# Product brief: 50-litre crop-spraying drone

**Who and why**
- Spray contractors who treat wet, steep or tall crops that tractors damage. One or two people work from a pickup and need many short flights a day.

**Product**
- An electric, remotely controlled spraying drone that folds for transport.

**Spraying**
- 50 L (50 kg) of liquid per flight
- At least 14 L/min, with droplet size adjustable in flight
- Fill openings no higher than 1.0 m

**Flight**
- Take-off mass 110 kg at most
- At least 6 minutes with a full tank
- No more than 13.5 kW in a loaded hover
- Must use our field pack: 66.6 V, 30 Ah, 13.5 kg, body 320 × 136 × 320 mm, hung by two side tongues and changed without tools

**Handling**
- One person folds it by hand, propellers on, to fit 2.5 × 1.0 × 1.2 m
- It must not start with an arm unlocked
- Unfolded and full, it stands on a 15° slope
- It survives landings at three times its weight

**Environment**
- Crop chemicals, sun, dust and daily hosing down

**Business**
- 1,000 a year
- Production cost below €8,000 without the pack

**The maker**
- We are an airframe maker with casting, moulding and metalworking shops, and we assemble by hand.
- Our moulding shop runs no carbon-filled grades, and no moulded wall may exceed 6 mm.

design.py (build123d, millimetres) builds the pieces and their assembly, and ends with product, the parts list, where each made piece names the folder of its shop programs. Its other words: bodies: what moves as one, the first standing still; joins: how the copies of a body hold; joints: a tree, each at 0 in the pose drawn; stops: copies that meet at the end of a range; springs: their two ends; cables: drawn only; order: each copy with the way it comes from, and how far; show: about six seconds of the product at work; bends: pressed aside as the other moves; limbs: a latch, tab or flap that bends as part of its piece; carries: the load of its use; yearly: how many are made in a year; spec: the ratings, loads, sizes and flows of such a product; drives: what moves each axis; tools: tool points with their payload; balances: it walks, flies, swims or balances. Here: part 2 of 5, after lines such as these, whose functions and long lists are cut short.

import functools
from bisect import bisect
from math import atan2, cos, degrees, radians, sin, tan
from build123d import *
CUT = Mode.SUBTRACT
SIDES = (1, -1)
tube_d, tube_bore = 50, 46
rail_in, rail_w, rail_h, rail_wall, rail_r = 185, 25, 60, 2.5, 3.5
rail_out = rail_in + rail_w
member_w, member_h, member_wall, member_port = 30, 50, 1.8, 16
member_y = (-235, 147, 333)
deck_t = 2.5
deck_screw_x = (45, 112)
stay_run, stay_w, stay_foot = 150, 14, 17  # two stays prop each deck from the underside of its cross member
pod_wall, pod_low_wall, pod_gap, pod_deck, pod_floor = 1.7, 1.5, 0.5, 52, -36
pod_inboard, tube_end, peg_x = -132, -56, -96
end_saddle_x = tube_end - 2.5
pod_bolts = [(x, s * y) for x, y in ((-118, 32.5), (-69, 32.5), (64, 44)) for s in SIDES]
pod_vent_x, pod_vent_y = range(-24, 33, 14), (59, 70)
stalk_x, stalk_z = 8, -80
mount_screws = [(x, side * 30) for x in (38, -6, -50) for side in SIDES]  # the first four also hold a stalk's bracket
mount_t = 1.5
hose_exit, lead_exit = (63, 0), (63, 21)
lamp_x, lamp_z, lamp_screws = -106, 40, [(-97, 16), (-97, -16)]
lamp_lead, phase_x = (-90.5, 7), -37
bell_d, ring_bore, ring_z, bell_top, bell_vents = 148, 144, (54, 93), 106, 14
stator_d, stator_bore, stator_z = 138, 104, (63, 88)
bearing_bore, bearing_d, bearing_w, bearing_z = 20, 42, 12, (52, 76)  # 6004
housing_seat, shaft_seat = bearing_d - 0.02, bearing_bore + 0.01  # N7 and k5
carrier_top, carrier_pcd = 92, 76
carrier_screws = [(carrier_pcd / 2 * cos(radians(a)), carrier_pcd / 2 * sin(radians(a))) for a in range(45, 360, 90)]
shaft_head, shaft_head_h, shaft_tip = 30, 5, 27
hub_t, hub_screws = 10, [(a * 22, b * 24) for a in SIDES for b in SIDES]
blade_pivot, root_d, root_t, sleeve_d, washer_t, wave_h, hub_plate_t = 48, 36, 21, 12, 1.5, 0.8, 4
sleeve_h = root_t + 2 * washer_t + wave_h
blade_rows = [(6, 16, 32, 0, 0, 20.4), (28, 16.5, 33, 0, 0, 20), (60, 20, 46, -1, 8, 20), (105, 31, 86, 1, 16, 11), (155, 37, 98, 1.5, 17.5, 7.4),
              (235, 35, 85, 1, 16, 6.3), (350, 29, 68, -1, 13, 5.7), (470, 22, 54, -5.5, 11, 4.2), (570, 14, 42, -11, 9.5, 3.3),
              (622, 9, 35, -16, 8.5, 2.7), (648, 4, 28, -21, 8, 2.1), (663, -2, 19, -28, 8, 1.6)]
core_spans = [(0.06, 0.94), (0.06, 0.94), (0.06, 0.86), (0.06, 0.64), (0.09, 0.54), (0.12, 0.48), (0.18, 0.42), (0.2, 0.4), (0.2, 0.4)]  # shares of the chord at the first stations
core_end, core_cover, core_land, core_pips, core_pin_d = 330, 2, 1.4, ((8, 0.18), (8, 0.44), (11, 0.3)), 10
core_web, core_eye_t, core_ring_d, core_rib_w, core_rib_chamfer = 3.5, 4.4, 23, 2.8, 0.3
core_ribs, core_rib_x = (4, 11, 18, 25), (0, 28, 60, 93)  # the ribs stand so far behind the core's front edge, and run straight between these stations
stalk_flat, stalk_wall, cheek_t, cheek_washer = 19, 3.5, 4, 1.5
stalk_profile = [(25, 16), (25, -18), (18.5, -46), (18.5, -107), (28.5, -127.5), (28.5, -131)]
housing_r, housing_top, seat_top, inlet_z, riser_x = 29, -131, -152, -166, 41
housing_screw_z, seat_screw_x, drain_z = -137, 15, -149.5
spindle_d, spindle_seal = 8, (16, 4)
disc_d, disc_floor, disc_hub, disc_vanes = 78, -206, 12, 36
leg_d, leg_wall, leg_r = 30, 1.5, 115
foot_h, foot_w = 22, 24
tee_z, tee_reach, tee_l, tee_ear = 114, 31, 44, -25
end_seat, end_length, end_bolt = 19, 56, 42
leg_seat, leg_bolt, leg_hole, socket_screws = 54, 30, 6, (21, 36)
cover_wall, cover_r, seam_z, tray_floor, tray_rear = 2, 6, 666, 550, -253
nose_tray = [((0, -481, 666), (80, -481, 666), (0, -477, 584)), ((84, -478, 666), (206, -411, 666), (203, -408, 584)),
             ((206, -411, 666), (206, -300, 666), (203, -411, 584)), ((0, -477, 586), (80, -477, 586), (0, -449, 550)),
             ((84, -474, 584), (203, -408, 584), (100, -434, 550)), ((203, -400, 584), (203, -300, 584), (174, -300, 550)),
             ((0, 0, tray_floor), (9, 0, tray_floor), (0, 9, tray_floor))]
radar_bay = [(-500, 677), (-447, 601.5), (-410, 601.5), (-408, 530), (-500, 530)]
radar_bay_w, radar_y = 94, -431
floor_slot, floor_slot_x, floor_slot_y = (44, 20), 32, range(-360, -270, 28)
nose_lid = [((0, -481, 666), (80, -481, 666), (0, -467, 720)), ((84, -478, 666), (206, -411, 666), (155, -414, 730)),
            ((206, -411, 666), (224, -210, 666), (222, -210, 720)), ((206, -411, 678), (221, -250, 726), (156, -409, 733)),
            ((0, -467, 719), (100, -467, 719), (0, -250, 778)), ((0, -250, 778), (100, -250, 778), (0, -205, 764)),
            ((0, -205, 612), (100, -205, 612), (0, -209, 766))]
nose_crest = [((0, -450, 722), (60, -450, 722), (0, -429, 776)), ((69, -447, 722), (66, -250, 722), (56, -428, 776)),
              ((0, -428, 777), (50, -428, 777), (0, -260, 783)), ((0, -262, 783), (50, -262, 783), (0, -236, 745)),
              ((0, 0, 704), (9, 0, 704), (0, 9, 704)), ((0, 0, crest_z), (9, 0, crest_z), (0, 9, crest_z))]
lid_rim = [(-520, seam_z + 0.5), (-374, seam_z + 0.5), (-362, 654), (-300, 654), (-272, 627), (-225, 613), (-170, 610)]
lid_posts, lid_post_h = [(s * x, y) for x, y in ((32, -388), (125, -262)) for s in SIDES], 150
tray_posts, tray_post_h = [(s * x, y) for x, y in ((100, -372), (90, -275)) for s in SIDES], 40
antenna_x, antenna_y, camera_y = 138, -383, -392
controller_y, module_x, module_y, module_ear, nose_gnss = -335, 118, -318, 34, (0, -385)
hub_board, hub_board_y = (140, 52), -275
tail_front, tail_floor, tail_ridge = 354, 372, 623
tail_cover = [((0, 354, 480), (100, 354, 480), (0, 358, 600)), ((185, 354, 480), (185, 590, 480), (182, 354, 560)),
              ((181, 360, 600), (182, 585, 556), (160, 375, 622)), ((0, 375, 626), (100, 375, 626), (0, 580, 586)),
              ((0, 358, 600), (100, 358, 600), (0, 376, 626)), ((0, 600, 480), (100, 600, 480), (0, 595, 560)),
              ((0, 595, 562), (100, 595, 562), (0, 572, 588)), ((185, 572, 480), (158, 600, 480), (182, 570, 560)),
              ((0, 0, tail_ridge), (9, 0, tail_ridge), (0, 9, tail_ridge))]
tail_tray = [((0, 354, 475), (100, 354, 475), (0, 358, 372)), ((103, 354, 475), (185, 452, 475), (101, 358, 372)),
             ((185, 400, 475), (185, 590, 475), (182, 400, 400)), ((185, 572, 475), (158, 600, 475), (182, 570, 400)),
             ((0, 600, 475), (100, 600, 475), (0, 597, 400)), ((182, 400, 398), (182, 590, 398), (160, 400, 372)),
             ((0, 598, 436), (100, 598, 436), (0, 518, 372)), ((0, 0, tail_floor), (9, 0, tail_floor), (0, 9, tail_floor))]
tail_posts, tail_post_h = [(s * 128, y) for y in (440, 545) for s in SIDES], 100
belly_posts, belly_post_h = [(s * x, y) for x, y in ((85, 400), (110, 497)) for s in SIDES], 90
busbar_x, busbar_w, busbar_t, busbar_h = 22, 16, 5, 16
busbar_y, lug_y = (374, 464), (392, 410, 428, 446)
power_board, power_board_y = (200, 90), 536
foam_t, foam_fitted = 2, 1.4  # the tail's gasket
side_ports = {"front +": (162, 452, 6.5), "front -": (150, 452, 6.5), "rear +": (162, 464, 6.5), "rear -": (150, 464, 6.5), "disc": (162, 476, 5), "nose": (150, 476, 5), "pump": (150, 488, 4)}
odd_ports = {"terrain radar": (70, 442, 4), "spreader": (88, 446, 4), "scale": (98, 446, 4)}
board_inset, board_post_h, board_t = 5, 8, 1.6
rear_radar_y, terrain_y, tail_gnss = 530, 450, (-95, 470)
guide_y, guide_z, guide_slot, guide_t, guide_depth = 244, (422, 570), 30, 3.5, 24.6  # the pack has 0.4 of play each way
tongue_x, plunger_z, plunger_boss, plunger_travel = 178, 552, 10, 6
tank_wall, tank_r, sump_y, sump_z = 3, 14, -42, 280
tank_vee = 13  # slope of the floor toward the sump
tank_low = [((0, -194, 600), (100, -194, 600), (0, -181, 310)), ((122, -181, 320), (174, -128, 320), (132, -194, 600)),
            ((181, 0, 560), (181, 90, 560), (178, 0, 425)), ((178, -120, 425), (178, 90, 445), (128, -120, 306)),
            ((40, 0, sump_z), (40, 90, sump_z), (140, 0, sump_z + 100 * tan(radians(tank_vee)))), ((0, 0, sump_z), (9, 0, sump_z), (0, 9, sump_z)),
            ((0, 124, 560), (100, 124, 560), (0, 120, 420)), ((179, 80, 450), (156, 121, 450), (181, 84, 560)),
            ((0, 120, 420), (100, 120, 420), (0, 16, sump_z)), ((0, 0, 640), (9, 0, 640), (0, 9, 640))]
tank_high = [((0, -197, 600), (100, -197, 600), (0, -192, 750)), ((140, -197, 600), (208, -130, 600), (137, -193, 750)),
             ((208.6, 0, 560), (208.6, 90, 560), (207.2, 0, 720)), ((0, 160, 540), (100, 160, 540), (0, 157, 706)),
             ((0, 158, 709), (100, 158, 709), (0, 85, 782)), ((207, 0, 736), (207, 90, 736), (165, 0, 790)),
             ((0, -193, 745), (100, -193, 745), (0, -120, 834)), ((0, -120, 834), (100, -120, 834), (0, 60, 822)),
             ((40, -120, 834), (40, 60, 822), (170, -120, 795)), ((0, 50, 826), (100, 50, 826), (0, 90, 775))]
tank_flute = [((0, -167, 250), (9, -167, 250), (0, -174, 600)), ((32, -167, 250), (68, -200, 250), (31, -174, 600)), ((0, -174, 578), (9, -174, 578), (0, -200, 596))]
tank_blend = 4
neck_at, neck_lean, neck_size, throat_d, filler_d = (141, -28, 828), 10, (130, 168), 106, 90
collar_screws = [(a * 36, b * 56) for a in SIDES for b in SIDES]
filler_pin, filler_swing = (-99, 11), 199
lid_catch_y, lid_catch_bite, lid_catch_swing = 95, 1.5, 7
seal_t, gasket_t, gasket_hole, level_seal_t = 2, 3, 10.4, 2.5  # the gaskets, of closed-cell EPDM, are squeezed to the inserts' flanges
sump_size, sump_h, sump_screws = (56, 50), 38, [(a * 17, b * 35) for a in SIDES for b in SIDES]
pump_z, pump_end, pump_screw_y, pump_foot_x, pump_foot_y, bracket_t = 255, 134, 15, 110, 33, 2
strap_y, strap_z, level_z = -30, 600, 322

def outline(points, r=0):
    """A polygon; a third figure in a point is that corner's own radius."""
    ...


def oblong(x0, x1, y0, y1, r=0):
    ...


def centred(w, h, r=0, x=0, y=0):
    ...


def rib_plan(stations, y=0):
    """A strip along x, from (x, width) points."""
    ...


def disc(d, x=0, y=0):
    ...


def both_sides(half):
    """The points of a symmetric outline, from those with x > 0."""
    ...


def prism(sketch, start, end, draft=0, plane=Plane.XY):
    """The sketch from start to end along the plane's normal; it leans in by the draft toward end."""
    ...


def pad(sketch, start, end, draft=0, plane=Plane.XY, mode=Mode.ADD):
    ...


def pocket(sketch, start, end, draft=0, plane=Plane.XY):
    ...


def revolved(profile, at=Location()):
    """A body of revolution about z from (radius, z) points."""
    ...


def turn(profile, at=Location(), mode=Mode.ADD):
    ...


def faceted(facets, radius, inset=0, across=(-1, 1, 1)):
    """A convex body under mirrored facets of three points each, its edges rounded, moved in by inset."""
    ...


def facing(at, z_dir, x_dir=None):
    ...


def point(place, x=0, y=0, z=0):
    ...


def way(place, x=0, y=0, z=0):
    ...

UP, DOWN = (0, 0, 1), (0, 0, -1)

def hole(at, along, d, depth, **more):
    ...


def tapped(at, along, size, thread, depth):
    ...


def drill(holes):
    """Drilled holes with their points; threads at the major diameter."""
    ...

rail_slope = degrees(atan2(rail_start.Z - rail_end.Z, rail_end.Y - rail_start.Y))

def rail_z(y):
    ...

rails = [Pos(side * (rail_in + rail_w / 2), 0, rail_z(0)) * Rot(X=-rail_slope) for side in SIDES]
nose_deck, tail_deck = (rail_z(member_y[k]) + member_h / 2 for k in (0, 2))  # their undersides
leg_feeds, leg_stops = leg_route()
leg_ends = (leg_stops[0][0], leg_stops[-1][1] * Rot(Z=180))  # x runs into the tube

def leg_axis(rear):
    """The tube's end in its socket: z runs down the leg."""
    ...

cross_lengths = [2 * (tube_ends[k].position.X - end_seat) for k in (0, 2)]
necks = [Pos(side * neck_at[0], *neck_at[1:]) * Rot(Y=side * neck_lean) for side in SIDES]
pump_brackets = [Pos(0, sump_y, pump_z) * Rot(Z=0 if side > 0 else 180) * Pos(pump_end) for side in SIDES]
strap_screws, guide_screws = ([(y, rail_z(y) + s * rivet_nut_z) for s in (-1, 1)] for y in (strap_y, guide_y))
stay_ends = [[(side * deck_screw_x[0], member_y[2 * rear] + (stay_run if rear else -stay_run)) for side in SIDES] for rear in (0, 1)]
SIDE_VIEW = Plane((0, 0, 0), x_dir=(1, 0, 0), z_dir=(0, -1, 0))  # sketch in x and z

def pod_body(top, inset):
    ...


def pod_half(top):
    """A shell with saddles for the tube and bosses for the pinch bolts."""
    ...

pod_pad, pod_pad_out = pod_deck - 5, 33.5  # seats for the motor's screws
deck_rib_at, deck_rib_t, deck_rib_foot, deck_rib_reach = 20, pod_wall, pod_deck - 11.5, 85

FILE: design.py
ring_dowel = (7.99, 6.4, 5)  # two of them, round opposite screws, locate the motor


def dowel_seats(along):
    return [hole((x, y, pod_deck), along, 7.8, 3, ream=8) for x, y in carrier_screws[::2]]


pod_top_holes = (dowel_seats(DOWN) + [tapped((x, y, pod_gap / 2), UP, 5, 16, 18.5) for x, y in pod_bolts] + [hole((x, y, pod_deck), DOWN, 6.6, 7) for x, y in carrier_screws]
                 + [hole((x, y, lamp_z), DOWN, 3.4, 4) for x, y in lamp_screws] + [hole((*lamp_lead, lamp_z), DOWN, 5, 4)]
                 + [hole((-24, s * 85, 41), (0, -s, 0), 8, 16) for s in SIDES])


def pod_top_cores():
    # Wells from above and pins from below keep the bosses thin
    return [core for x, y in pod_bolts for core in (prism(disc(7, x, y), pod_deck + 1, 22.5, 1.2), prism(disc(3.9, x, y), 0, 18, 1.2))]


def deck_ribs():
    """Four crossing ribs carry the motor to the walls and, widened, to the end saddle; they grow shallower outward."""
    with BuildPart() as ribs:
        for side in SIDES:
            pad(rib_plan([(end_saddle_x, 6), (-28, deck_rib_t), (deck_rib_reach, deck_rib_t)], side * deck_rib_at), pod_deck - 1, deck_rib_foot, 1.5)
            pad(centred(deck_rib_t, 2 * deck_rib_reach, x=side * deck_rib_at), pod_deck - 1, deck_rib_foot, 1.5)
        turn([(0, pod_deck), (0, deck_rib_foot), (35, deck_rib_foot), (deck_rib_reach, pod_deck - 1), (deck_rib_reach, pod_deck)], mode=Mode.INTERSECT)
        add(pod_body(True, pod_wall / 2), mode=Mode.INTERSECT)
    return ribs.part


def cast_pod_top():
    near, far = deck_rib_at - 0.5, pod_pad_out
    with BuildPart() as shell:
        add(pod_half(True))
        add(deck_ribs())
        for angle in range(0, 360, 90):  # each seat fills the corner where two ribs cross
            pad(outline([(near, near), (far, near), (far, far, 6.5), (near, far)]), pod_deck - 1, pod_pad, 10, Plane.XY.rotated((0, 0, angle)))
        add(pod_top_cores(), mode=CUT)
        pad(disc(6.2, peg_x), lamp_z - 1, tube_bore / 2, 2)  # peg that sets the cant
        for x, y in carrier_screws:
            pocket(disc(6, x, y), pod_pad - 1, pod_deck + 1, 1.5)
        pocket(disc(34), pod_pad - 1, pod_deck + 1, 1.5)
        pocket(disc(16.2, phase_x), pod_pad - 1, pod_deck + 1, 1.5)
        pocket(oblong(-89, -55, lamp_lead[1] - 3, lamp_lead[1] + 3), 20, 37.5, 2)  # the lamp's lead crosses the saddles
    return shell.part


def make_pod_top():
    with BuildPart() as shell:
        add(cast_pod_top())
        drill(pod_top_holes)
    return shell.part


pod_well = -6
pod_low_holes = [hole((x, y, 0), DOWN, 5.5, 8) for x, y in pod_bolts] + [hole((x, y, pod_floor), UP, 4.5, 4) for x, y in mount_screws]


def cast_pod_low():
    with BuildPart() as shell:
        add(pod_half(False))
        for x, y in pod_bolts:
            pocket(disc(10.6, x, y), -42, pod_well, 0.8)
        add([prism(centred(7, 4.5, 1, x, s * y), -40, -8, 0.8) for x in pod_vent_x for y in pod_vent_y for s in SIDES], mode=CUT)
        pocket(disc(16, *hose_exit), pod_floor - 1, pod_floor + 5, 1.5)
        pocket(disc(12.5, *lead_exit), pod_floor - 1, pod_floor + 5, 1.5)
    return shell.part


def make_pod_low():
    with BuildPart() as shell:
        add(cast_pod_low())
        drill(pod_low_holes)
    return shell.part


def make_mount_plate():
    with BuildPart() as plate:
        with BuildSketch():
            add(oblong(-58, 48, -39, 39, 8))
            with Locations(*mount_screws):
                Circle(2.25, mode=CUT)
            with Locations((mount_screws[2][0], 0)), GridLocations(66, 60, 2, 2):
                Circle(1.5, mode=CUT)
        extrude(amount=mount_t)
    return plate.part


lamp_size, lamp_rib, lens_size, lens_flange = (50, 66, 34), 2.5, (38, 26), 1.8
lamp_bosses = [(x - lamp_x, y) for x, y in lamp_screws]


def lamp_body(inset):
    x, y, z = lamp_size[0] / 2, lamp_size[1] / 2, lamp_size[2]
    box = faceted([((s * x, 0, 0), (s * x, 9, 0), (s * (x - 0.5), 0, z)) for s in SIDES] + [((0, y, 0), (9, y, 0), (0, y - 0.8, z)),
                  ((0, y, z - 9), (9, y, z - 9), (0, y - 8, z)), ((0, 0, z), (9, 0, z), (0, 9, z))], 3.5, inset, (1, -1, 1))
    half, floor = 12.5 + 0.4 * inset, z - lamp_rib - inset  # the top is sunk between a rib at each end
    return box - prism(outline(both_sides([(half, floor), (half + 6, floor + 6)])), -y, y, plane=SIDE_VIEW)


def lens_window():
    return prism(outline(both_sides([(lens_size[0] / 2 + 0.6, -1), (lens_size[0] / 2 + 0.1, lens_size[1] + 0.1)])), -60, -20, plane=Plane.YZ)


def make_lamp_housing():
    with BuildPart() as housing:
        add(lamp_body(0))
        add(lamp_body(2), mode=CUT)
        split(bisect_by=Plane.XY)
        add(lens_window(), mode=CUT)
        for x, y in lamp_bosses:
            pad(disc(6.2, x, y), lamp_size[2] - lamp_rib - 1, 0, 0.55)
            pocket(disc(2.45, x, y), 0, 16, 0.55)
    return housing.part


def make_lens():
    """Stands on its flange, which lies behind the lamp housing's wall."""
    w, h = lens_size
    with BuildPart() as lens:
        pad(oblong(-w / 2 - 2.5, w / 2 + 2.5, 0, h + 2.5, 1), -lens_flange, 0)
        pad(oblong(-w / 2, w / 2, 0, h, 3), 0, 12, 6)
        fillet(lens.edges().group_by(Axis.Z)[-1], 1.5)
        pocket(oblong(-w / 2 + 1.8, w / 2 - 1.8, 2, h - 1.8, 2), -lens_flange, 10, 6)
    return lens.part


# ---------------------------------------------------------------- Motor and propeller

carrier_parting = pod_deck + 3
carrier_holes = dowel_seats(UP) + [tapped((x, y, pod_deck), UP, 6, 16.6, 18.2) for x, y in carrier_screws]


def carrier_notch():
    """For the phase leads."""
    return prism(oblong(-56, -46, -9, 9), carrier_parting, stator_z[0] + 1, 3)


def cast_carrier():  # spokes and bearing housing
    with BuildPart() as carrier:
        turn([(0, pod_deck), (25, pod_deck), (25.1, carrier_parting), (24.6, carrier_top), (0, carrier_top)])
        turn([(49, carrier_parting), (54, carrier_parting), (53.8, stator_z[0]), (52.9, stator_z[0]), (52.4, stator_z[1]), (49.6, stator_z[1])])
        for angle in range(45, 360, 90):
            spoke = Plane.XY.rotated((0, 0, angle))
            pad(oblong(24, 51, -2.3, 2.3), carrier_parting, 82, 1.2, spoke)
            pad(disc(12.6, carrier_pcd / 2), carrier_parting, 73, 1.5, spoke)
            pad(disc(12.6, carrier_pcd / 2), carrier_parting, pod_deck, 1.5, spoke)
            pocket(disc(4.7, carrier_pcd / 2), pod_deck, 69, 1.5, spoke)
        add(carrier_notch(), mode=CUT)
        turn([(0, pod_deck), (20.7, pod_deck), (20, stator_z[1]), (17.1, stator_z[1]), (17, carrier_top), (0, carrier_top)], mode=CUT)
    return carrier.part


def make_carrier():
    with BuildPart() as carrier:
        add(cast_carrier())
        pocket(disc(housing_seat), pod_deck, bearing_z[1] + bearing_w)
        turn([(stator_bore / 2 - 0.02, stator_z[0]), (60, stator_z[0]), (60, carrier_top), (stator_bore / 2 - 0.02, carrier_top)], mode=CUT)
        drill(carrier_holes)
    return carrier.part


cap_boss, cap_spigot, cap_bore = bearing_z[1] + bearing_w, ring_z[1] - 3, bearing_bore - 0.05
cap_stock = 0.4  # faced off, so that the hub runs true
cap_rib = [(12, 6.4), (30, 1.8), (62, 1.8)]  # radius and width: widest where the propeller bends it against the boss
cap_holes = [tapped((x, y, 94), UP, 6, 14, 16) for x, y in hub_screws]


def bell_windows():
    window = outline([(-9.4, 86), (9.4, 86), (8.6, 99, 3), (-8.6, 99, 3)])
    return [prism(window, 64, 80, plane=Plane.YZ.rotated((0, 0, 360 * k / bell_vents))) for k in range(bell_vents)]


def cast_bell_cap():
    r = bell_d / 2
    with BuildPart() as cap:
        turn([(9.3, cap_boss), (13.2, cap_boss), (13.7, 100), (16, 102.5), (42, 102.5), (46, 103.4), (66, 100.8), (68.8, 98), (69.2, cap_spigot), (72.4, cap_spigot), (72.5, ring_z[1]),
              (r, ring_z[1]), (r - 0.2, 100.5), (r - 2, 102.3), (44, bell_top), (41, bell_top + cap_stock), (9.6, bell_top + cap_stock)])
        add(bell_windows(), mode=CUT)
        for angle in range(0, 360, 60):
            pad(rib_plan(cap_rib), 103.5, 96, 2, Plane.XY.rotated((0, 0, angle + 15)))  # ribs that also pump cooling air
        for x, y in hub_screws:
            pad(disc(13, x, y), 104, 94, 2)
            pocket(disc(4.7, x, y), 94, bell_top + cap_stock, 1.5)
    return cap.part


def make_bell_cap():
    with BuildPart() as cap:
        add(cast_bell_cap())
        pocket(disc(cap_bore), cap_boss, bell_top)
        pocket(disc(bell_d), bell_top, bell_top + 1)
        turn([(ring_bore / 2 - 0.02, 85), (80, 85), (80, ring_z[1]), (ring_bore / 2 - 0.02, ring_z[1])], mode=CUT)
        drill(cap_holes)
    return cap.part


shaft_step = pod_deck + 0.6
shaft_profile = [(0, shaft_tip), (4.8, shaft_tip), (6, shaft_tip + 1.2), (6, shaft_step - 4), (4.7, shaft_step - 4), (4.7, shaft_step), (9.5, shaft_step), (shaft_seat / 2, shaft_step + 1),
                 (shaft_seat / 2, bell_top - 2), (9.7, bell_top - 2), (9.7, bell_top), (shaft_head / 2 - 0.02, bell_top), (shaft_head / 2 - 0.02, bell_top + shaft_head_h - 0.8),
                 (shaft_head / 2 - 0.8, bell_top + shaft_head_h), (0, bell_top + shaft_head_h)]


shaft_bore, shaft_drain = hole((0, 0, bell_top + shaft_head_h), DOWN, 13, 53), hole((0, 0, shaft_tip), UP, 5, 32)


def make_shaft():
    with BuildPart() as shaft:
        turn(shaft_profile)
        drill([shaft_bore, shaft_drain])
    return shaft.part


inner_spacer, outer_spacer = (25, 20.2, bearing_z[1] - bearing_z[0] - bearing_w), (41.8, 37, bearing_z[1] - bearing_z[0] - bearing_w)
blade_sleeve = (sleeve_d - 0.04, 8.4, sleeve_h)
hub_holes = [hole((x, y, hub_t), DOWN, 6.6, hub_t + 1) for x, y in hub_screws] + [tapped((s * blade_pivot, 0, hub_t), DOWN, 8, hub_t + 2.5, hub_t + 4) for s in SIDES]


def hub_outline():
    """Waisted between its screws; no hollow is tighter than the end mill."""
    x, y = hub_screws[0]
    half = [(8, 21, 6), (x - 7, y + 8, 6), (x + 8, y + 8, 7), (x + 8, 15, 6), (blade_pivot + 15, 15, 14.9)]
    return outline(both_sides(half + [(px, -py, r) for px, py, r in reversed(half)]))


def make_hub():
    with BuildPart() as hub:
        extrude(hub_outline(), hub_t)
        pocket(disc(shaft_head), 0, hub_t)
        drill(hub_holes)
    return hub.part


hub_plate_w, hub_plate_slot = 28, (44, 10)
hub_plate_holes = [hole((s * blade_pivot, 0, hub_plate_t), DOWN, 8.4, hub_plate_t + 1) for s in SIDES]


def hub_plate_outline():
    with BuildSketch() as sketch:
        SlotCenterToCenter(2 * blade_pivot, hub_plate_w)
        SlotCenterToCenter(*hub_plate_slot, mode=CUT)
    return sketch.sketch


def make_hub_plate():
    with BuildPart() as plate:
        extrude(hub_plate_outline(), hub_plate_t)
        drill(hub_plate_holes)
    return plate.part


def blade_point(row, hand, share, lift):
    """A point at a share of the chord, lifted off the cambered middle line."""
    x, lead, chord, height, pitch, thickness = row
    camber = 0.16 * chord * share * (1 - share) * min(pitch / 7, 1)
    back = (share - 0.3) * chord
    return Vector(x, hand * (lead - share * chord), height - back * tan(radians(pitch)) + camber + lift)


blade_shares = (0, 0.04, 0.12, 0.3, 0.5, 0.7, 0.88, 1)


def blade_halves(row):
    """Half the thickness at each share of the chord."""
    full, slim = (0, 0.5, 0.8, 1, 1, 1, 0.8, 0), (0, 0.54, 0.87, 1, 0.76, 0.42, 0.14, 0)
    blend = min(row[4] / 11, 1) if row[0] < 100 else 1
    return [0.45 + (row[5] / 2 - 0.45) * (a + (b - a) * blend) for a, b in zip(full, slim)]


def blade_section(row, hand):
    """An aerofoil with its mass well forward, and narrow lands at both edges, where the mould parts."""
    upper, lower = ([blade_point(row, hand, share, s * h) for share, h in zip(blade_shares, blade_halves(row))] for s in SIDES)
    curves = [Edge.make_spline(points, parameters=[0, 1, 2, 3.4, 4.8, 6.2, 7.6, 8.8]) for points in (upper, lower)]
    return Wire([curves[0], Edge.make_line(upper[-1], lower[-1]), curves[1], Edge.make_line(lower[0], upper[0])])


def faired(rows):
    """The rows, with one more between each two so that a loft stays fair."""
    padded = [[2 * a - b for a, b in zip(*rows[:2])], *rows, [2 * b - a for a, b in zip(*rows[-2:])]]
    middles = [[(9 * (b + c) - a - d) / 16 for a, b, c, d in zip(*padded[k:k + 4])] for k in range(len(rows) - 1)]
    return [row for pair in zip(rows, middles) for row in pair] + rows[-1:]


def blade_stations():
    return [(*row[:4], max(row[4], 0), min(row[5], blade_rows[0][5])) for row in faired(blade_rows)]


@functools.cache
def blade_loft(hand):
    return Solid.make_loft([blade_section(row, hand) for row in blade_stations()])


blade_holes = [hole((0, 0, root_t), DOWN, sleeve_d + 0.2, 1.5 * root_t + 1)]  # drilled through blade and core together


def core_section(row, span, hand):
    shares = [span[0] + (span[1] - span[0]) * k / 4 for k in range(5)]
    half = [core_land / 2 + (min(row[5] / 3, core_web) - core_land) / 2 * part for part in (0, 0.85, 1, 0.75, 0)]
    upper, lower = ([blade_point(row, hand, share, s * h) for share, h in zip(shares, half)] for s in SIDES)
    curves = [Edge.make_spline(points, parameters=range(5)) for points in (upper, lower)]
    return Wire([curves[0], Edge.make_line(upper[-1], lower[-1]), curves[1], Edge.make_line(lower[0], upper[0])])


def rib_corners(high):
    """A drafted and chamfered rib on both faces of the core's web, across and up; its feet end inside the web."""
    tip = core_rib_w / 2 - 0.2
    upper = [(tip - core_rib_chamfer, high), (tip, high - core_rib_chamfer), (core_rib_w / 2, core_web / 2 + core_rib_chamfer), (core_rib_w, core_land / 3)]
    return both_sides(upper + [(across, -up) for across, up in reversed(upper)])


def rib_section(x, behind, hand):
    """The rib rises to just under the blade's faces."""
    row, span = min(zip(faired(blade_stations()), faired(faired(core_spans))), key=lambda pair: abs(pair[0][0] - x))
    share, halves = span[0] + behind / row[2], blade_halves(row)
    k = bisect(blade_shares, share)
    half = halves[k - 1] + (halves[k] - halves[k - 1]) * (share - blade_shares[k - 1]) / (blade_shares[k] - blade_shares[k - 1])
    corners = [blade_point(row, hand, share - hand * across / row[2], up) for across, up in rib_corners(half - core_cover)]
    return Plane.YZ.offset(x) * outline([(p.Y, p.Z) for p in corners])


def root_eye(inset, thickness):
    return [prism(disc(root_d - 2 * inset) & oblong(0.4 + inset - root_d / 2, 20, -20, 20), 0, side * thickness / 2, 1.5) for side in SIDES]


@functools.cache
def moulded_core(hand):
    """Its ribs and ring part the thick root into thin walls. Its pips stand on the second mould's faces, whose two pins hold its eye."""
    rows = blade_stations()
    with BuildPart() as core:
        for behind in core_ribs:
            loft([rib_section(x, behind, hand) for x in core_rib_x], ruled=True)
        pocket(disc(core_ring_d), -root_t, root_t)
        add(Solid.make_loft([core_section(row, span, hand) for row, span in zip(rows, faired(core_spans))]))
        pocket(oblong(core_end, 700, -100, 100), -50, 50)
        add(root_eye(core_cover, core_eye_t))
        revolve(Plane.XZ * Pos(core_ring_d / 2) * outline(rib_corners(root_t / 2 - core_cover)), Axis.Z)
        for station, share in core_pips:
            add(revolved([(0, -6), (1.2, -6), (1.6, 0), (1.2, 6), (0, 6)], Pos(blade_point(rows[station], hand, share, 0))) & blade_loft(hand))
    return core.part


def make_blade_core(hand):
    with BuildPart() as core:
        add(moulded_core(hand))
        drill(blade_holes)
    return core.part


@functools.cache
def moulded_blade(hand):
    """With its core it is solid from root to tip."""
    with BuildPart() as blade:
        add([blade_loft(hand), *root_eye(0, root_t)])
        for side in SIDES:
            pocket(disc(core_pin_d), side * root_t / 2, side * core_eye_t / 2, 2)
    return blade.part


def make_blade(hand):
    with BuildPart() as blade:
        add(moulded_blade(hand))
        add(moulded_core(hand), mode=CUT)
        drill(blade_holes)
    return blade.part


# ---------------------------------------------------------------- Atomiser

bracket_top = pod_floor - mount_t - stalk_z
cheek_in = stalk_flat + cheek_washer
stalk_bracket_holes = [hole((0, 30, 0), (0, -1, 0), 6.3, 60)]


def moulded_stalk_bracket():
    with BuildPart() as bracket:
        pad(centred(72, 72, 6), bracket_top, bracket_top - 4, 1)
        for side in SIDES:
            pad(oblong(-29, 29, *sorted((side * (cheek_in - 0.33), side * (cheek_in + cheek_t + 0.33)))), bracket_top - 3, -26, 0.55)
        for side in SIDES:
            pocket(outline([(side * 29.5, 4), (side * 14, -26.5), (side * 40, -26.5)]), -40, 40, plane=SIDE_VIEW)
        for side in SIDES:  # the stalk's rim meets these ribs at both ends of its swing
            pad(oblong(16.1, 19.5, *sorted((side * 11, side * (cheek_in + 1)))), 17.8, bracket_top - 3, -0.6)
        for x, y in mount_screws[:4]:
            pocket(disc(4.5, x - stalk_x, y), bracket_top - 5, bracket_top)
    return bracket.part


def make_stalk_bracket():
    with BuildPart() as bracket:
        add(moulded_stalk_bracket())
        drill(stalk_bracket_holes)
    return bracket.part


stalk_waist, spigot_r = -75, 25.6
housing_screws = [Rot(Z=angle) * Pos(Z=housing_screw_z) * Plane.YZ.location for angle in range(45, 360, 90)]
drains = [hole((0, s * 30, drain_z), (0, -s, 0), 3, 8) for s in SIDES]  # through housing and stalk, just above the motor's seat
stalk_holes = [hole((0, 25, 0), (0, -1, 0), 6.3, 50)] + drains + [hole(point(at, z=27), way(at, z=-1), 4, 10) for at in housing_screws]


def stalk_cores():
    """The room inside, above and below the waist."""
    with BuildPart() as upper:
        turn([(0, 16), (21.9, 16), (21.4, -18), (15.3, -46), (15, stalk_waist), (0, stalk_waist)])
        pad(centred(60, 2 * (stalk_flat - stalk_wall) + 1.2), 16, -45.5, 0.55, mode=Mode.INTERSECT)
        turn([(0, -40), (15.36, -40), (15, stalk_waist), (0, stalk_waist)])
    with BuildPart() as lower:
        turn([(0, stalk_waist), (15, stalk_waist), (15.3, -108), (22.5, -122), (22.8, seat_top), (0, seat_top)])
        for angle in range(45, 360, 90):  # ribs for the inserts
            pocket(oblong(21.6, 26, -3.6, 3.6), -112, housing_screw_z - 5, 0.6, Plane.XY.rotated((0, 0, angle)))
    return upper.part, lower.part


def moulded_stalk():
    with BuildPart() as stalk:
        turn([(0, 16), *stalk_profile, (spigot_r, housing_top), (spigot_r - 0.25, seat_top), (0, seat_top)])
        for side in SIDES:
            pocket(centred(60, 20, y=side * (stalk_flat + 10)), 20, -60)
        add(stalk_cores(), mode=CUT)
    return stalk.part


def make_stalk():
    with BuildPart() as stalk:
        add(moulded_stalk())
        drill(stalk_holes)
    return stalk.part


stalk_lead = (11, 0)


def make_stalk_cap():
    """A hollow rubber plug, flush in the stalk's mouth and tight round the lead."""
    top, flats = stalk_profile[0][1], 2 * (stalk_flat - stalk_wall) + 1.2
    with BuildPart() as cap:
        pad(disc(44) & centred(60, flats + 0.2), top, top - 8, 0.6)
        pocket(disc(39) & centred(60, flats - 5), top - 8, top - 2.5, 1)
        pad(disc(9, *stalk_lead), top - 2, top - 8, 1)
        pocket(disc(4.8, *stalk_lead), top - 8, top)
    return cap.part


seat_t = 3
seat_seal, seat_gap = (50.8, 48.2, 2), 1.6
housing_ledge = seat_top - seat_t - seat_gap
housing_inside = [(25.8, housing_top), (25.55, housing_ledge), (24, housing_ledge), (23.7, -180), (20, -184.5), (10.1, -185.5), (10, -193)]  # wet chamber
housing_holes = drains + [hole(point(at, z=30), way(at, z=-1), 3.4, 6) for at in housing_screws] + [hole((29, 0, inlet_z), (-1, 0, 0), 10, 8)]


def moulded_housing():
    with BuildPart() as housing:
        turn([*housing_inside, (12.8, -193), (13, -188.5), (22, -188), (27.8, -182), (28.15, seat_top - 1), (housing_r - 0.2, seat_top), (housing_r, housing_top)])
    return housing.part


def make_housing():
    with BuildPart() as housing:
        add(moulded_housing())
        drill(housing_holes)
    return housing.part


seat_profile = [(25.3, 0), (25.3, -seat_t), (10.5, -seat_t), (10.5, -7), (6.5, -7), (6.5, -22), (spindle_d / 2 + 0.5, -22), (spindle_d / 2 + 0.5, -spindle_seal[1]),
                (spindle_seal[0] / 2, -spindle_seal[1]), (spindle_seal[0] / 2, -0.4), (spindle_seal[0] / 2 + 0.4, 0)]
seat_holes = [hole((s * seat_screw_x, 0, 0), DOWN, 3.2, seat_t + 1) for s in SIDES]


def make_motor_seat():
    """The lid of the wet chamber; the jet strikes its tube and takes the motor's heat away. Its top is z = 0."""
    with BuildPart() as seat:
        turn(seat_profile)
        drill(seat_holes)
    return seat.part


def make_disc():  # grooves and vanes
    """Its floor is z = 0: flat round the hub, with ribs that lead the liquid out, and vanes that break it up."""
    r = disc_d / 2
    with BuildPart() as spinner:
        turn([(0, -3), (r - 1, -3), (r, 0), (5.6, 0), (5.3, disc_hub), (0, disc_hub)])
        for k in range(disc_vanes):
            ray = Plane.XY.rotated((0, 0, 360 * k / disc_vanes))
            pad(oblong(r - 4, r - 0.4, -1.4, 1.4), 0, 9, 1, ray)
            if k % 3 == 0:
                pad(oblong(15, r - 3, -0.8, 0.8), 0, 2, plane=ray)
        pocket(disc(5.35) & oblong(-3, 2.18, -3, 3), disc_hub, -3, 0.55)  # with a flat for the drive
    return spinner.part


# ---------------------------------------------------------------- Landing gear

def make_leg():
    with BuildPart() as leg:
        with BuildLine() as route:
            for (start, end), following in zip(leg_stops, [*leg_stops[1:], None]):
                Line(start.position, end.position)
                if following:
                    TangentArc(end.position, following[0].position, tangent=way(end, 1))
        with BuildSketch(Plane(leg_ends[0].position, x_dir=UP, z_dir=way(leg_ends[0], 1))):
            Circle(leg_d / 2)
            Circle(leg_d / 2 - leg_wall, mode=CUT)
        sweep(path=route.wire())
        drill([hole(point(end, leg_bolt, 0, 20), DOWN, leg_hole, 40) for end in leg_ends])
    return leg.part


socket_half, socket_plate, socket_back, socket_rib = 19.3, 5.5, 13, 9.2


def leg_socket_holes(rear):
    axis = leg_axis(rear).location
    return [tapped((0, y, 0), UP, 6, 11.5, 13) for y in socket_screws] + [hole(point(axis, -25, 0, leg_bolt), (1, 0, 0), 5.3, 50)]


def leg_socket_sides(rear):
    """Side views in y and z: the limits of the shoe, and its ribbed web."""
    axis = leg_axis(rear).location
    flat = lambda *p: tuple(point(axis, 0, *p))[1:]
    top = socket_back / leg_axis(rear).z_dir.Y
    tip = socket_screws[1] + 7
    limits = [(tip, 0), (tip, socket_plate), (socket_back, socket_plate), (socket_back, 70), flat(30, leg_seat), flat(-30, leg_seat), (-30, 0)]
    return limits, [(socket_back + 0.5, -0.5), flat(0, top - 0.5), flat(0, leg_seat - 8), flat(-socket_half + 1, leg_seat - 8), (-10, -0.5)]


def leg_socket_core(rear):
    """The bore as cast, and the hollow above the tube's end."""
    axis = leg_axis(rear)
    with BuildPart() as core:
        pad(disc(leg_d - 3.6), 0, -40, 1, axis)
        pad(oblong(-30, 30, -30, socket_back - 4), 3.5, 80, mode=Mode.INTERSECT)
        pad(disc(leg_d - 0.6), leg_seat + 1, 0, 0.6, axis)
    return core.part


def cast_leg_socket(rear):
    """A tube on a ribbed shoe, with a ribbed plate for the cross member's face; the die parts at x = 0."""
    limits, web = leg_socket_sides(rear)
    tongue = [(socket_back - 2, -socket_half), (socket_screws[1] + 7, -9, 6), (socket_screws[1] + 7, 9, 6), (socket_back - 2, socket_half)]
    across = lambda sketch, half: prism(sketch, 0, half, 0.55, Plane.YZ) + prism(sketch, 0, -half, 0.55, Plane.YZ)
    with BuildPart() as socket:
        add(across(outline(web), socket_half - 1))
        for side in SIDES:
            pocket(offset(outline(web), -4, kind=Kind.INTERSECTION, mode=Mode.PRIVATE), side * socket_half, side * 2.5, 1, Plane.YZ)
        pad(disc(2 * socket_half), -60, leg_seat + 1, plane=leg_axis(rear))
        pad(outline([(x, y, *r) for y, x, *r in tongue]), -1, socket_plate + 1, 2)
        add(across(outline(limits), 30), mode=Mode.INTERSECT)
        add(across(outline([(socket_back - 3, 2), (socket_screws[1] + 6, 2), (socket_screws[1] + 6, 15, 3), (socket_back - 3, 32)]), socket_rib / 2))
        add(leg_socket_core(rear), mode=CUT)
    return socket.part


def make_leg_socket(rear):
    with BuildPart() as socket:
        add(cast_leg_socket(rear))
        pocket(disc(leg_d + 0.1), 0, leg_seat + 1, plane=leg_axis(rear))
        drill(leg_socket_holes(rear))
    return socket.part


foot_ear, foot_screw_y = 5.5, 24
foot_holes = [hole((10, foot_screw_y, 0), (-1, 0, 0), 4.2, 20)]


def moulded_foot():
    """A rubber strap round the leg's lowest bend, with a pad below and two ears above."""
    with BuildPart() as foot:
        with BuildSketch():
            Circle(20)
            add(outline(both_sides([(19, -foot_h, 2), (15, -8)])))
            add(oblong(-foot_ear, foot_ear, 15, foot_screw_y + 6, 2))
            Circle(leg_d / 2 - 0.1, mode=CUT)
            add(oblong(-0.6, 0.6, 0, 40), mode=CUT)
        extrude(amount=foot_w / 2, both=True)
    return foot.part

def make_foot():
    with BuildPart() as foot:
        add(moulded_foot())
        drill(foot_holes)
    return foot.part


tongue_t, ear_t = 6, 4


def make_tee_half():
    """Two of these close round the leg (along y) and on the tongue of a cross tube's end."""
    with BuildPart() as half:
        pad(disc(leg_d + 8), -tee_l / 2, tee_l / 2, plane=SIDE_VIEW)
        pad(centred(80, tee_l), tongue_t / 2, 25, 1.5, mode=Mode.INTERSECT)
        pad(outline([(16, -tee_l / 2 + 1), (tee_reach + 11, -8, 9), (tee_reach + 11, 8, 9), (16, tee_l / 2 - 1)]), tongue_t / 2, tongue_t / 2 + ear_t, 2)
        pad(outline([(-16, -12), (-16, 12), (tee_ear - 6, 5, 4), (tee_ear - 6, -5, 4)]), tongue_t / 2, tongue_t / 2 + ear_t, 2)
        turn([(0, -tee_l / 2), (leg_d / 2 + 0.8, -tee_l / 2), (leg_d / 2, -12), (leg_d / 2, 12), (leg_d / 2 + 0.8, tee_l / 2), (0, tee_l / 2)], SIDE_VIEW.location, CUT)
        for x in (tee_reach, tee_ear):
            pocket(disc(5.3, x), 0, 10)
    return half.part


end_r = leg_d / 2 + 3.5
tube_end_holes = [hole((end_bolt, 25, 0), (0, -1, 0), 5.3, 50)]


def tube_end_core():
    return revolved([(0, end_seat), (leg_d / 2 + 0.05, end_seat), (leg_d / 2 + 0.4, end_length), (0, end_length)], Plane.YZ.location)


def moulded_tube_end():
    with BuildPart() as end:
        turn([(0, end_seat - 4.5), (end_r - 3, end_seat - 3.5), (end_r, end_seat), (end_r, end_length - 5), (end_r + 1.2, end_length - 4), (end_r + 1.2, end_length - 0.2), (leg_d / 2, end_length), (0, end_length)], Plane.YZ.location)
        pad(outline([(-10, -10, 9.5), (end_seat - 2, -13), (end_seat - 2, 13), (-10, 10, 9.5)]), -tongue_t / 2, tongue_t / 2)
        pocket(disc(5.3), -5, 5)
        add(tube_end_core(), mode=CUT)
    return end.part


def make_tube_end():
    with BuildPart() as end:
        add(moulded_tube_end())
        drill(tube_end_holes)
    return end.part


def cross_tube_holes(rear):
    return [hole((side * (cross_lengths[rear] / 2 - end_bolt + end_seat), 20, 0), (0, -1, 0), 5.3, 40) for side in SIDES]


def make_cross_tube(rear):
    with BuildPart() as tube:
        with BuildSketch(Plane.YZ):
            Circle(leg_d / 2)
            Circle(leg_d / 2 - leg_wall, mode=CUT)
        extrude(amount=cross_lengths[rear] / 2, both=True)
        drill(cross_tube_holes(rear))
    return tube.part


# ---------------------------------------------------------------- Nose and tail

nose_tray_seats, nose_lid_seats = (tray_posts, nose_deck - tray_post_h, -1), (lid_posts, nose_deck + deck_t + lid_post_h, 1)
tail_tray_seats, tail_cover_seats = (belly_posts, tail_deck - belly_post_h, -1), (tail_posts, tail_deck + deck_t + tail_post_h, 1)


def screw_wells(body, posts, seat, outward):
    """Sunk seats for a cover's screws; the cover's post ends at seat."""
    with BuildPart() as cups:
        for x, y in posts:
            pad(disc(18, x, y), seat + outward * 60, seat, 1.5)
        add(body(cover_wall / 2), mode=Mode.INTERSECT)
    holes = [prism(disc(13, x, y), seat + outward * 60, seat + outward * cover_wall, 1.5) for x, y in posts]
    return cups.part, holes + [prism(disc(4.5, x, y), seat - outward, seat + outward * 4) for x, y in posts]


@functools.cache
def nose_tray_body(inset):
    bay = outline([(y + inset * (k in (1, 2, 3)) * (1, 0.55, 1, 1, 1)[k], z + inset * (1.75, 1, 1, 0, 0)[k]) for k, (y, z) in enumerate(radar_bay)])
    with BuildPart() as recess:
        pad(bay, -80, 80, plane=Plane.YZ)
        pad(centred(radar_bay_w + 2 * inset + 4, 300, y=-450), 525, 690, 1.2, mode=Mode.INTERSECT)
    return faceted(nose_tray + [((0, -230, 666), (9, -230, 666), (0, -231, 584))], cover_r, inset) - recess.part


antenna_holes = [(s * antenna_x, antenna_y) for s in SIDES]
radar_screws, camera_screws = [(s * 30, radar_y) for s in SIDES], [(s * 9, camera_y) for s in SIDES]
tray_rim = [(181, -520), (260, -520), (260, -383), (176, -383), (172, -335), (132, -335), (132, tray_rear)]


def tray_plan():
    """The tray is open at the back and round the rails and legs."""
    return prism(outline(both_sides(tray_rim)), 540, seam_z, 0.6)


def make_nose_tray():
    cups, wells = screw_wells(nose_tray_body, *nose_tray_seats)
    with BuildPart() as tray:
        add(nose_tray_body(0))
        add(nose_tray_body(cover_wall), mode=CUT)
        add(cups)
        add(wells, mode=CUT)
        add(tray_plan(), mode=Mode.INTERSECT)
        for d, places in ((6.6, antenna_holes), (4.5, radar_screws), (4, camera_screws), (7, [(0, camera_y)])):
            for x, y in places:
                pocket(disc(d, x, y), 540, 606)
        pocket(disc(9, 0, radar_y), 590, 606)
        add([prism(centred(*floor_slot, 3, side * floor_slot_x, y), tray_floor - 1, tray_floor + 4) for side in SIDES for y in floor_slot_y], mode=CUT)
    return tray.part


@functools.cache
def nose_lid_body(inset):
    return faceted(nose_lid, cover_r, inset) + faceted(nose_crest, cover_r, inset)


def under_lid():
    return prism(outline([*lid_rim, (lid_rim[-1][0], 540), (lid_rim[0][0], 540)]), -300, 300, plane=Plane.YZ)


def make_nose_lid():
    cups, wells = screw_wells(nose_lid_body, *nose_lid_seats)
    with BuildPart() as lid:
        add(nose_lid_body(0))
        add(nose_lid_body(cover_wall), mode=CUT)
        add(under_lid(), mode=CUT)
        add(cups)
        add(wells, mode=CUT)
    return lid.part


@functools.cache
def tail_cover_body(inset):
    return faceted(tail_cover, cover_r + 2, inset)


def socket_hood(grow=0):
    """The section of the battery socket's insulating hood, on the tail deck; it wedges into the cover's notch."""
    return outline(both_sides([(42 + 1.25 * grow, foam_fitted), (37 + 0.8 * grow, 22 + grow, 3 + grow)]))


def tail_notch():
    return Pos(Z=tail_deck + deck_t) * prism(socket_hood(2), -tail_front - 12, -tail_front + 70, plane=SIDE_VIEW)


def make_tail_cover():
    cups, wells = screw_wells(tail_cover_body, *tail_cover_seats)
    with BuildPart() as cover:
        add(tail_cover_body(0))
        add(tail_cover_body(cover_wall), mode=CUT)
        split(bisect_by=Plane.XY.offset(tail_deck + deck_t + foam_fitted))
        add(cups)
        add(wells + [tail_notch()], mode=CUT)
    return cover.part


@functools.cache
def tail_tray_body(inset):
    return faceted(tail_tray, cover_r + 2, inset)


terrain_screws = [(s * 32, terrain_y) for s in SIDES]


def tray_notches():
    """The leads leave here for the rails, and the stays come in; all lie under the gasket."""
    def notch(x, w, floor, back):
        return prism(outline([(x - w / 2 - 1, tail_deck + 1), (x - w / 2, floor, 3), (x + w / 2, floor, 3), (x + w / 2 + 1, tail_deck + 1)]), -back, -300, plane=SIDE_VIEW)
    return [notch(s * x, *size) for s in SIDES for x, *size in ((163.5, 31, 440, 456), (deck_screw_x[0], stay_w + 3, tail_deck - member_h - 4, 364))]


def on_facet(facet, x, z):
    """A place on a facet that looks forward or back, z out of the wall."""
    a, b, c = (Vector(p) for p in facet)
    normal = (b - a).cross(c - a).normalized()
    normal *= 1 if normal.Y * (a.Y - (480 if a.Y > 300 else 0)) > 0 else -1
    return facing((x, a.Y - (normal.X * (x - a.X) + normal.Z * (z - a.Z)) / normal.Y, z), normal, Vector(normal.Y, -normal.X, 0) * (1 if normal.Y > 0 else -1))


accessory_sockets = [on_facet(tail_tray[1], 166, z) for z in (394, 409)]
tail_tray_holes = [hole(point(at, z=1), way(at, z=-1), 8.2, 5) for at in accessory_sockets]


def moulded_tail_tray():
    cups, wells = screw_wells(tail_tray_body, *tail_tray_seats)
    with BuildPart() as tray:
        add(tail_tray_body(0))
        add(tail_tray_body(cover_wall), mode=CUT)
        split(bisect_by=Plane.XY.offset(tail_deck), keep=Keep.BOTTOM)
        add(cups)
        add(wells + tray_notches(), mode=CUT)
        pocket(centred(50, 44, 5, y=terrain_y), tail_floor - 1, tail_floor + 4)  # the terrain radar looks down here
        for x, y in terrain_screws:
            pocket(disc(4.5, x, y), tail_floor - 1, tail_floor + 4)
    return tray.part


def make_tail_tray():
    with BuildPart() as tray:
        add(moulded_tail_tray())
        drill(tail_tray_holes)
    return tray.part


def board_holes(size, y=0):
    """At the corners, and on a long board in the middle too."""
    return [(a * (size[0] / 2 - board_inset), y + b * (size[1] / 2 - board_inset)) for a in ((1, 0, -1) if size[0] > 150 else SIDES) for b in SIDES]


def make_board(size):
    with BuildPart() as board:
        with BuildSketch():
            Rectangle(*size)
            with Locations(*board_holes(size)):
                Circle(1.6, mode=CUT)
        extrude(amount=board_t)
    return board.part


module_screws = [(s * module_x + x, module_y) for s in SIDES for x in (-module_ear, module_ear)]


def deck_taps(rear):
    places = board_holes(power_board, power_board_y) if rear else board_holes(hub_board, hub_board_y) + module_screws
    return [tapped((x, y, deck_t), DOWN, 3, deck_t + 2, deck_t + 3.5) for x, y in places]


tail_plan = [(186, 352, 3), (186, 572.5, 8), (158.5, 601, 8)]
rear_radar_screws = [(s * 30, rear_radar_y) for s in SIDES]


def deck_blank(rear):
    with BuildSketch() as blank:
        if rear:
            add(outline(both_sides([(172, 318, 4), (172, 349), *tail_plan])))
            windows = [centred(w, h, 8, s * x, y) for w, h, x, y in ((62, 44, 80, 436), (26, 170, 156, 470), (64, 44, 80, 538), (56, 26, 112, 378), (44, 20, 132, 579), (26, 34, 70, 487), (22, 30, 50, 385), (70, 22, 45, 579), (36, 22, 28, 505)) for s in SIDES]
            windows += [centred(56, 80, 8, 0, 408), disc(10, 0, rear_radar_y)]
            windows += [disc(4.5, x, y) for x, y in rear_radar_screws] + [disc(5.5, s * busbar_x, busbar_y[1]) for s in SIDES]
        else:
            add(outline(both_sides([(128, -398, 6), (172, -362, 6), (172, -272, 6), (128, -220, 6)])))
            windows = [centred(w, h, 8, s * x, y) for w, h, x, y in ((22, 60, 64, -342), (44, 30, module_x, module_y), (40, 20, 138, -283), (34, 20, 132, -358)) for s in SIDES]
            windows += [centred(100, 30, 8, 0, hub_board_y), centred(50, 26, 8, 0, controller_y)]
        pillars = [*tail_posts, *belly_posts, tail_gnss] if rear else [*lid_posts, *tray_posts, nose_gnss]
        add(windows + [disc(4.5, x, y) for x, y in pillars + stay_ends[rear]] + [disc(4.5, s * x, member_y[2 * rear]) for s in SIDES for x in deck_screw_x], mode=CUT)
    return blank.sketch


def tail_gasket_holes():
    """Diameter, x and y: round what stands on the deck, and for the leads."""
    round_ = ((10, [*tail_posts, *belly_posts, tail_gnss]), (8, rear_radar_screws + stay_ends[1]), (7, board_holes(power_board, power_board_y)), (18, [(s * busbar_x, busbar_y[1]) for s in SIDES]))
    leads = [(s * x, y, d) for x, y, d in side_ports.values() for s in SIDES] + [*odd_ports.values(), (0, rear_radar_y, 4)]
    return [(d, x, y) for d, places in round_ for x, y in places] + [(d - 0.5, x, y) for x, y, d in leads]


def make_tail_gasket():
    """Closed-cell foam, stuck over the deck behind its cross member: it shuts the windows, and the cover's rim presses into it."""
    with BuildPart() as gasket:
        with BuildSketch():
            add(outline(both_sides(tail_plan)))
            add([disc(*size) for size in tail_gasket_holes()], mode=CUT)
        extrude(amount=foam_t)
    return gasket.part


def make_deck(rear):
    with BuildPart() as deck:
        extrude(deck_blank(rear), deck_t)
        drill(deck_taps(rear))
    return deck.part


busbar_taps = [tapped((0, y - busbar_y[0], busbar_t), DOWN, 5, busbar_t + 2, busbar_t + 3.5) for y in lug_y]


def busbar_blank():
    with BuildSketch() as blank:
        add(oblong(-busbar_w / 2, busbar_w / 2, -11, busbar_y[1] - busbar_y[0] + 11, 3))
        add([disc(6.6), disc(5.5, 0, busbar_y[1] - busbar_y[0])], mode=CUT)
    return blank.sketch


def make_busbar():
    with BuildPart() as bar:
        extrude(busbar_blank(), busbar_t)
        drill(busbar_taps)
    return bar.part


camera_neck, camera_hood = 48, 14


def make_camera_mount():
    """A hollow post that widens into the camera's hood; its top is z = 0."""
    with BuildPart() as mount:
        pad(centred(37, 27, 4), -camera_neck, 0, 1.5)
        pad(centred(70, 46, 7, y=-6), -camera_neck - camera_hood, -camera_neck, 3)
        pocket(centred(65, 41, 4.5, y=-6), -camera_neck - camera_hood, -camera_neck - 2.5, 3)
        pocket(centred(32, 22, 1.5), -camera_neck - 2.5, -2.5, 1.3)
        for x, y in camera_screws:
            pad(disc(7.4, x), -1, -14, 1)
            pocket(disc(2.95, x), 0, -14, 0.55)
            pocket(disc(3.4, x * 3, -6), -camera_neck + 1, -camera_neck - 4)
        pocket(disc(7), 1, -4)
    return mount.part


plunger_y = plunger_z - guide_z[0]
guide_holes = [hole((0, plunger_y, -plunger_boss), UP, 10.5, plunger_boss + guide_t + 5, tap=12, pitch=1.5, tap_depth=plunger_boss + guide_t + 3)]


def moulded_guide():
    """A channel for the battery's tongue, flared both ways at its top: z out of the rail's inner face, y up."""
    height, half = guide_z[1] - guide_z[0], guide_slot / 2
    with BuildPart() as guide:
        pad(oblong(-half - 9, half + 9, 0, height, 3), 0, guide_t, 1)
        for side in SIDES:
            cheek = [(half, 1), (half + guide_t, 1), (half + guide_t, height - 14), (half + guide_t + 4, height - 1), (half + 4, height - 1), (half, height - 14)]
            pad(outline([(side * x, y) for x, y in cheek]), guide_t - 0.5, guide_depth, 0.6)
        pocket(outline([(height - 14, guide_depth), (height, guide_depth - 4.5), (height, guide_depth + 1), (height - 14, guide_depth + 1)]), -30, 30, plane=Plane.YZ)
        pad(disc(18.5, 0, plunger_y), 0, -plunger_boss, 1)
        pocket(disc(10.2, 0, plunger_y), guide_t, -plunger_boss, 0.6)
        for y, z in guide_screws:
            pocket(disc(5.3, 0, z - guide_z[0]), -1, 5)
    return guide.part


def make_guide():
    with BuildPart() as guide:
        add(moulded_guide())
        drill(guide_holes)
    return guide.part


# ---------------------------------------------------------------- Tank

ledge = Plane((0, 0, rail_z(0) + rail_h / 2 / cos(radians(rail_slope))), x_dir=(1, 0, 0), z_dir=way(rails[0], z=1))


@functools.cache
def tank_body(inset):
    """The belly hangs between the rails; the shoulders lie on them."""
    shoulder = [tuple(point(ledge.location, x, y)) for x, y in ((0, -100), (100, -100), (0, 100))]
    with BuildPart() as tank:
        add(faceted(tank_low, tank_r, inset))
        add(faceted(tank_high + [shoulder], tank_r / 2 + 1, inset))
        fillet(tank.edges(Select.NEW), tank_blend + inset)
        add(faceted(tank_flute, tank_r / 2, -inset), mode=CUT)
        fillet(tank.edges(Select.NEW), 6.5 - inset)
        for side, at in zip(SIDES, necks):
            with BuildPart(mode=Mode.PRIVATE) as neck:
                pad(centred(neck_size[0] - 2 * inset, neck_size[1] - 2 * inset, 34 - inset, side * neck_at[0], neck_at[1]), 720, 860, 1)
                split(bisect_by=Plane(at).offset(-inset), keep=Keep.BOTTOM)
                fillet(neck.faces().sort_by(Axis.Z)[-1].edges(), 6.5 - inset)
            add(neck.part)
            fillet(tank.edges(Select.NEW), tank_blend + inset)
    return tank.part


def pump_foot(y):
    """On the tank's sloping floor, seen from the pump's bracket; z out of the wall."""
    z = sump_z + (pump_foot_x - 40) * tan(radians(tank_vee)) - pump_z
    return Pos(pump_foot_x - pump_end, y, z) * Rot(Y=180 - tank_vee)


meter = on_facet(tank_low[8], 0, 352)
level = on_facet(tank_flute[0], 0, level_z)
tank_inserts = ([at * Pos(x, y) for at in necks for x, y in collar_screws] + [Pos(x, sump_y + y, sump_z) * Rot(X=180) for x, y in sump_screws]
                + [at * pump_foot(s * pump_foot_y) for at in pump_brackets for s in SIDES] + [meter * Pos(s * 40) for s in SIDES]
                + [level * Pos(s * 17) for s in SIDES] + [facing((s * (rail_out - seal_t), strap_y, strap_z), (s, 0, 0)) for s in SIDES])
tank_holes = [hole(point(at, z=1), way(at, z=-1), 7, 7) for at in tank_inserts] + [hole((0, sump_y, sump_z), UP, 25, 6), hole(point(level, z=1), way(level, z=-1), 12, 7)]


def make_tank():
    with BuildPart() as tank:
        add(tank_body(0))
        add(tank_body(tank_wall), mode=CUT)
        for at in necks:
            pocket(disc(filler_d), -6, 2, plane=Plane(at))
        drill(tank_holes)
    return tank.part


collar_deck, throat_top, collar_skirt, lid_skirt, lid_top = seal_t + 3, 15.5, -10, 6, 20
lid_ledge = lid_catch_y - 0.4
filler_plan, collar_lugs = (144, 184), (22.7, 28.5)
collar_holes = [hole((-40, *filler_pin), (1, 0, 0), 2.9, 20), hole((40, *filler_pin), (-1, 0, 0), 2.9, 20)]
filler_lid_holes = [hole((-30, *filler_pin), (1, 0, 0), 3.2, 20), hole((30, *filler_pin), (-1, 0, 0), 3.2, 20)]


def hinge_lugs(side_view, inner, outer, foot):
    return [prism(outline(side_view), -30, 30, plane=Plane.YZ) & prism(oblong(*sorted((s * inner, s * outer)), -120, -80), foot, 25, 0.55) for s in SIDES]


def moulded_collar():
    y, z = filler_pin
    with BuildPart() as collar:
        pad(centred(*filler_plan, 36), collar_skirt, collar_deck, 2)
        pocket(centred(filler_plan[0] - 5, filler_plan[1] - 5, 33.5), collar_skirt, seal_t, 2)
        pad(disc(throat_d + 6), seal_t, throat_top, 1)
        turn([(0, seal_t), (throat_d / 2, seal_t), (throat_d / 2 + 0.1, throat_top - 4), (throat_d / 2 + 1.2, throat_top), (0, throat_top)], mode=CUT)
        # The lugs are cut away below, so that the lid swings right over and lies on the nose
        add(hinge_lugs([(-90.5, -6), (-90.5, 3), (y + 5, 5), (y + 4.8, z + 5, 4.5), (y - 4.8, z + 5, 4.5), (y - 5, z - 3), (-92.5, -6)], *collar_lugs, collar_skirt))
        ramp = outline([(91, collar_skirt), (lid_ledge, collar_skirt), (lid_ledge - 0.05, collar_skirt + 1), (91, collar_skirt + 7)])  # the lid's catch snaps under it
        add(prism(ramp, -10, 10, plane=Plane.YZ) & prism(oblong(-9, 9, 80, 100), collar_skirt, collar_deck, 1))
        for px, py in collar_screws:
            pocket(disc(4.5, px, py), 0, 6)
    return collar.part


def make_collar():
    with BuildPart() as collar:
        add(moulded_collar())
        drill(collar_holes)
    return collar.part


plug_r, lid_wall = throat_d / 2 - 2.6, 2.5  # the O-ring is squeezed by a tenth
plug_bore, seal_groove = plug_r - 2, (lid_skirt + 1.5, lid_skirt + 5.3)
spin_lugs = 6


barb_z, catch_end = collar_skirt - 0.2, -22


def catch_window():
    """The steel that forms the barb's top comes down through the finger tab."""
    return prism(oblong(-6.5, 6.5, 92.6, lid_catch_y + 0.5), lid_skirt + 3, barb_z, 0.6)
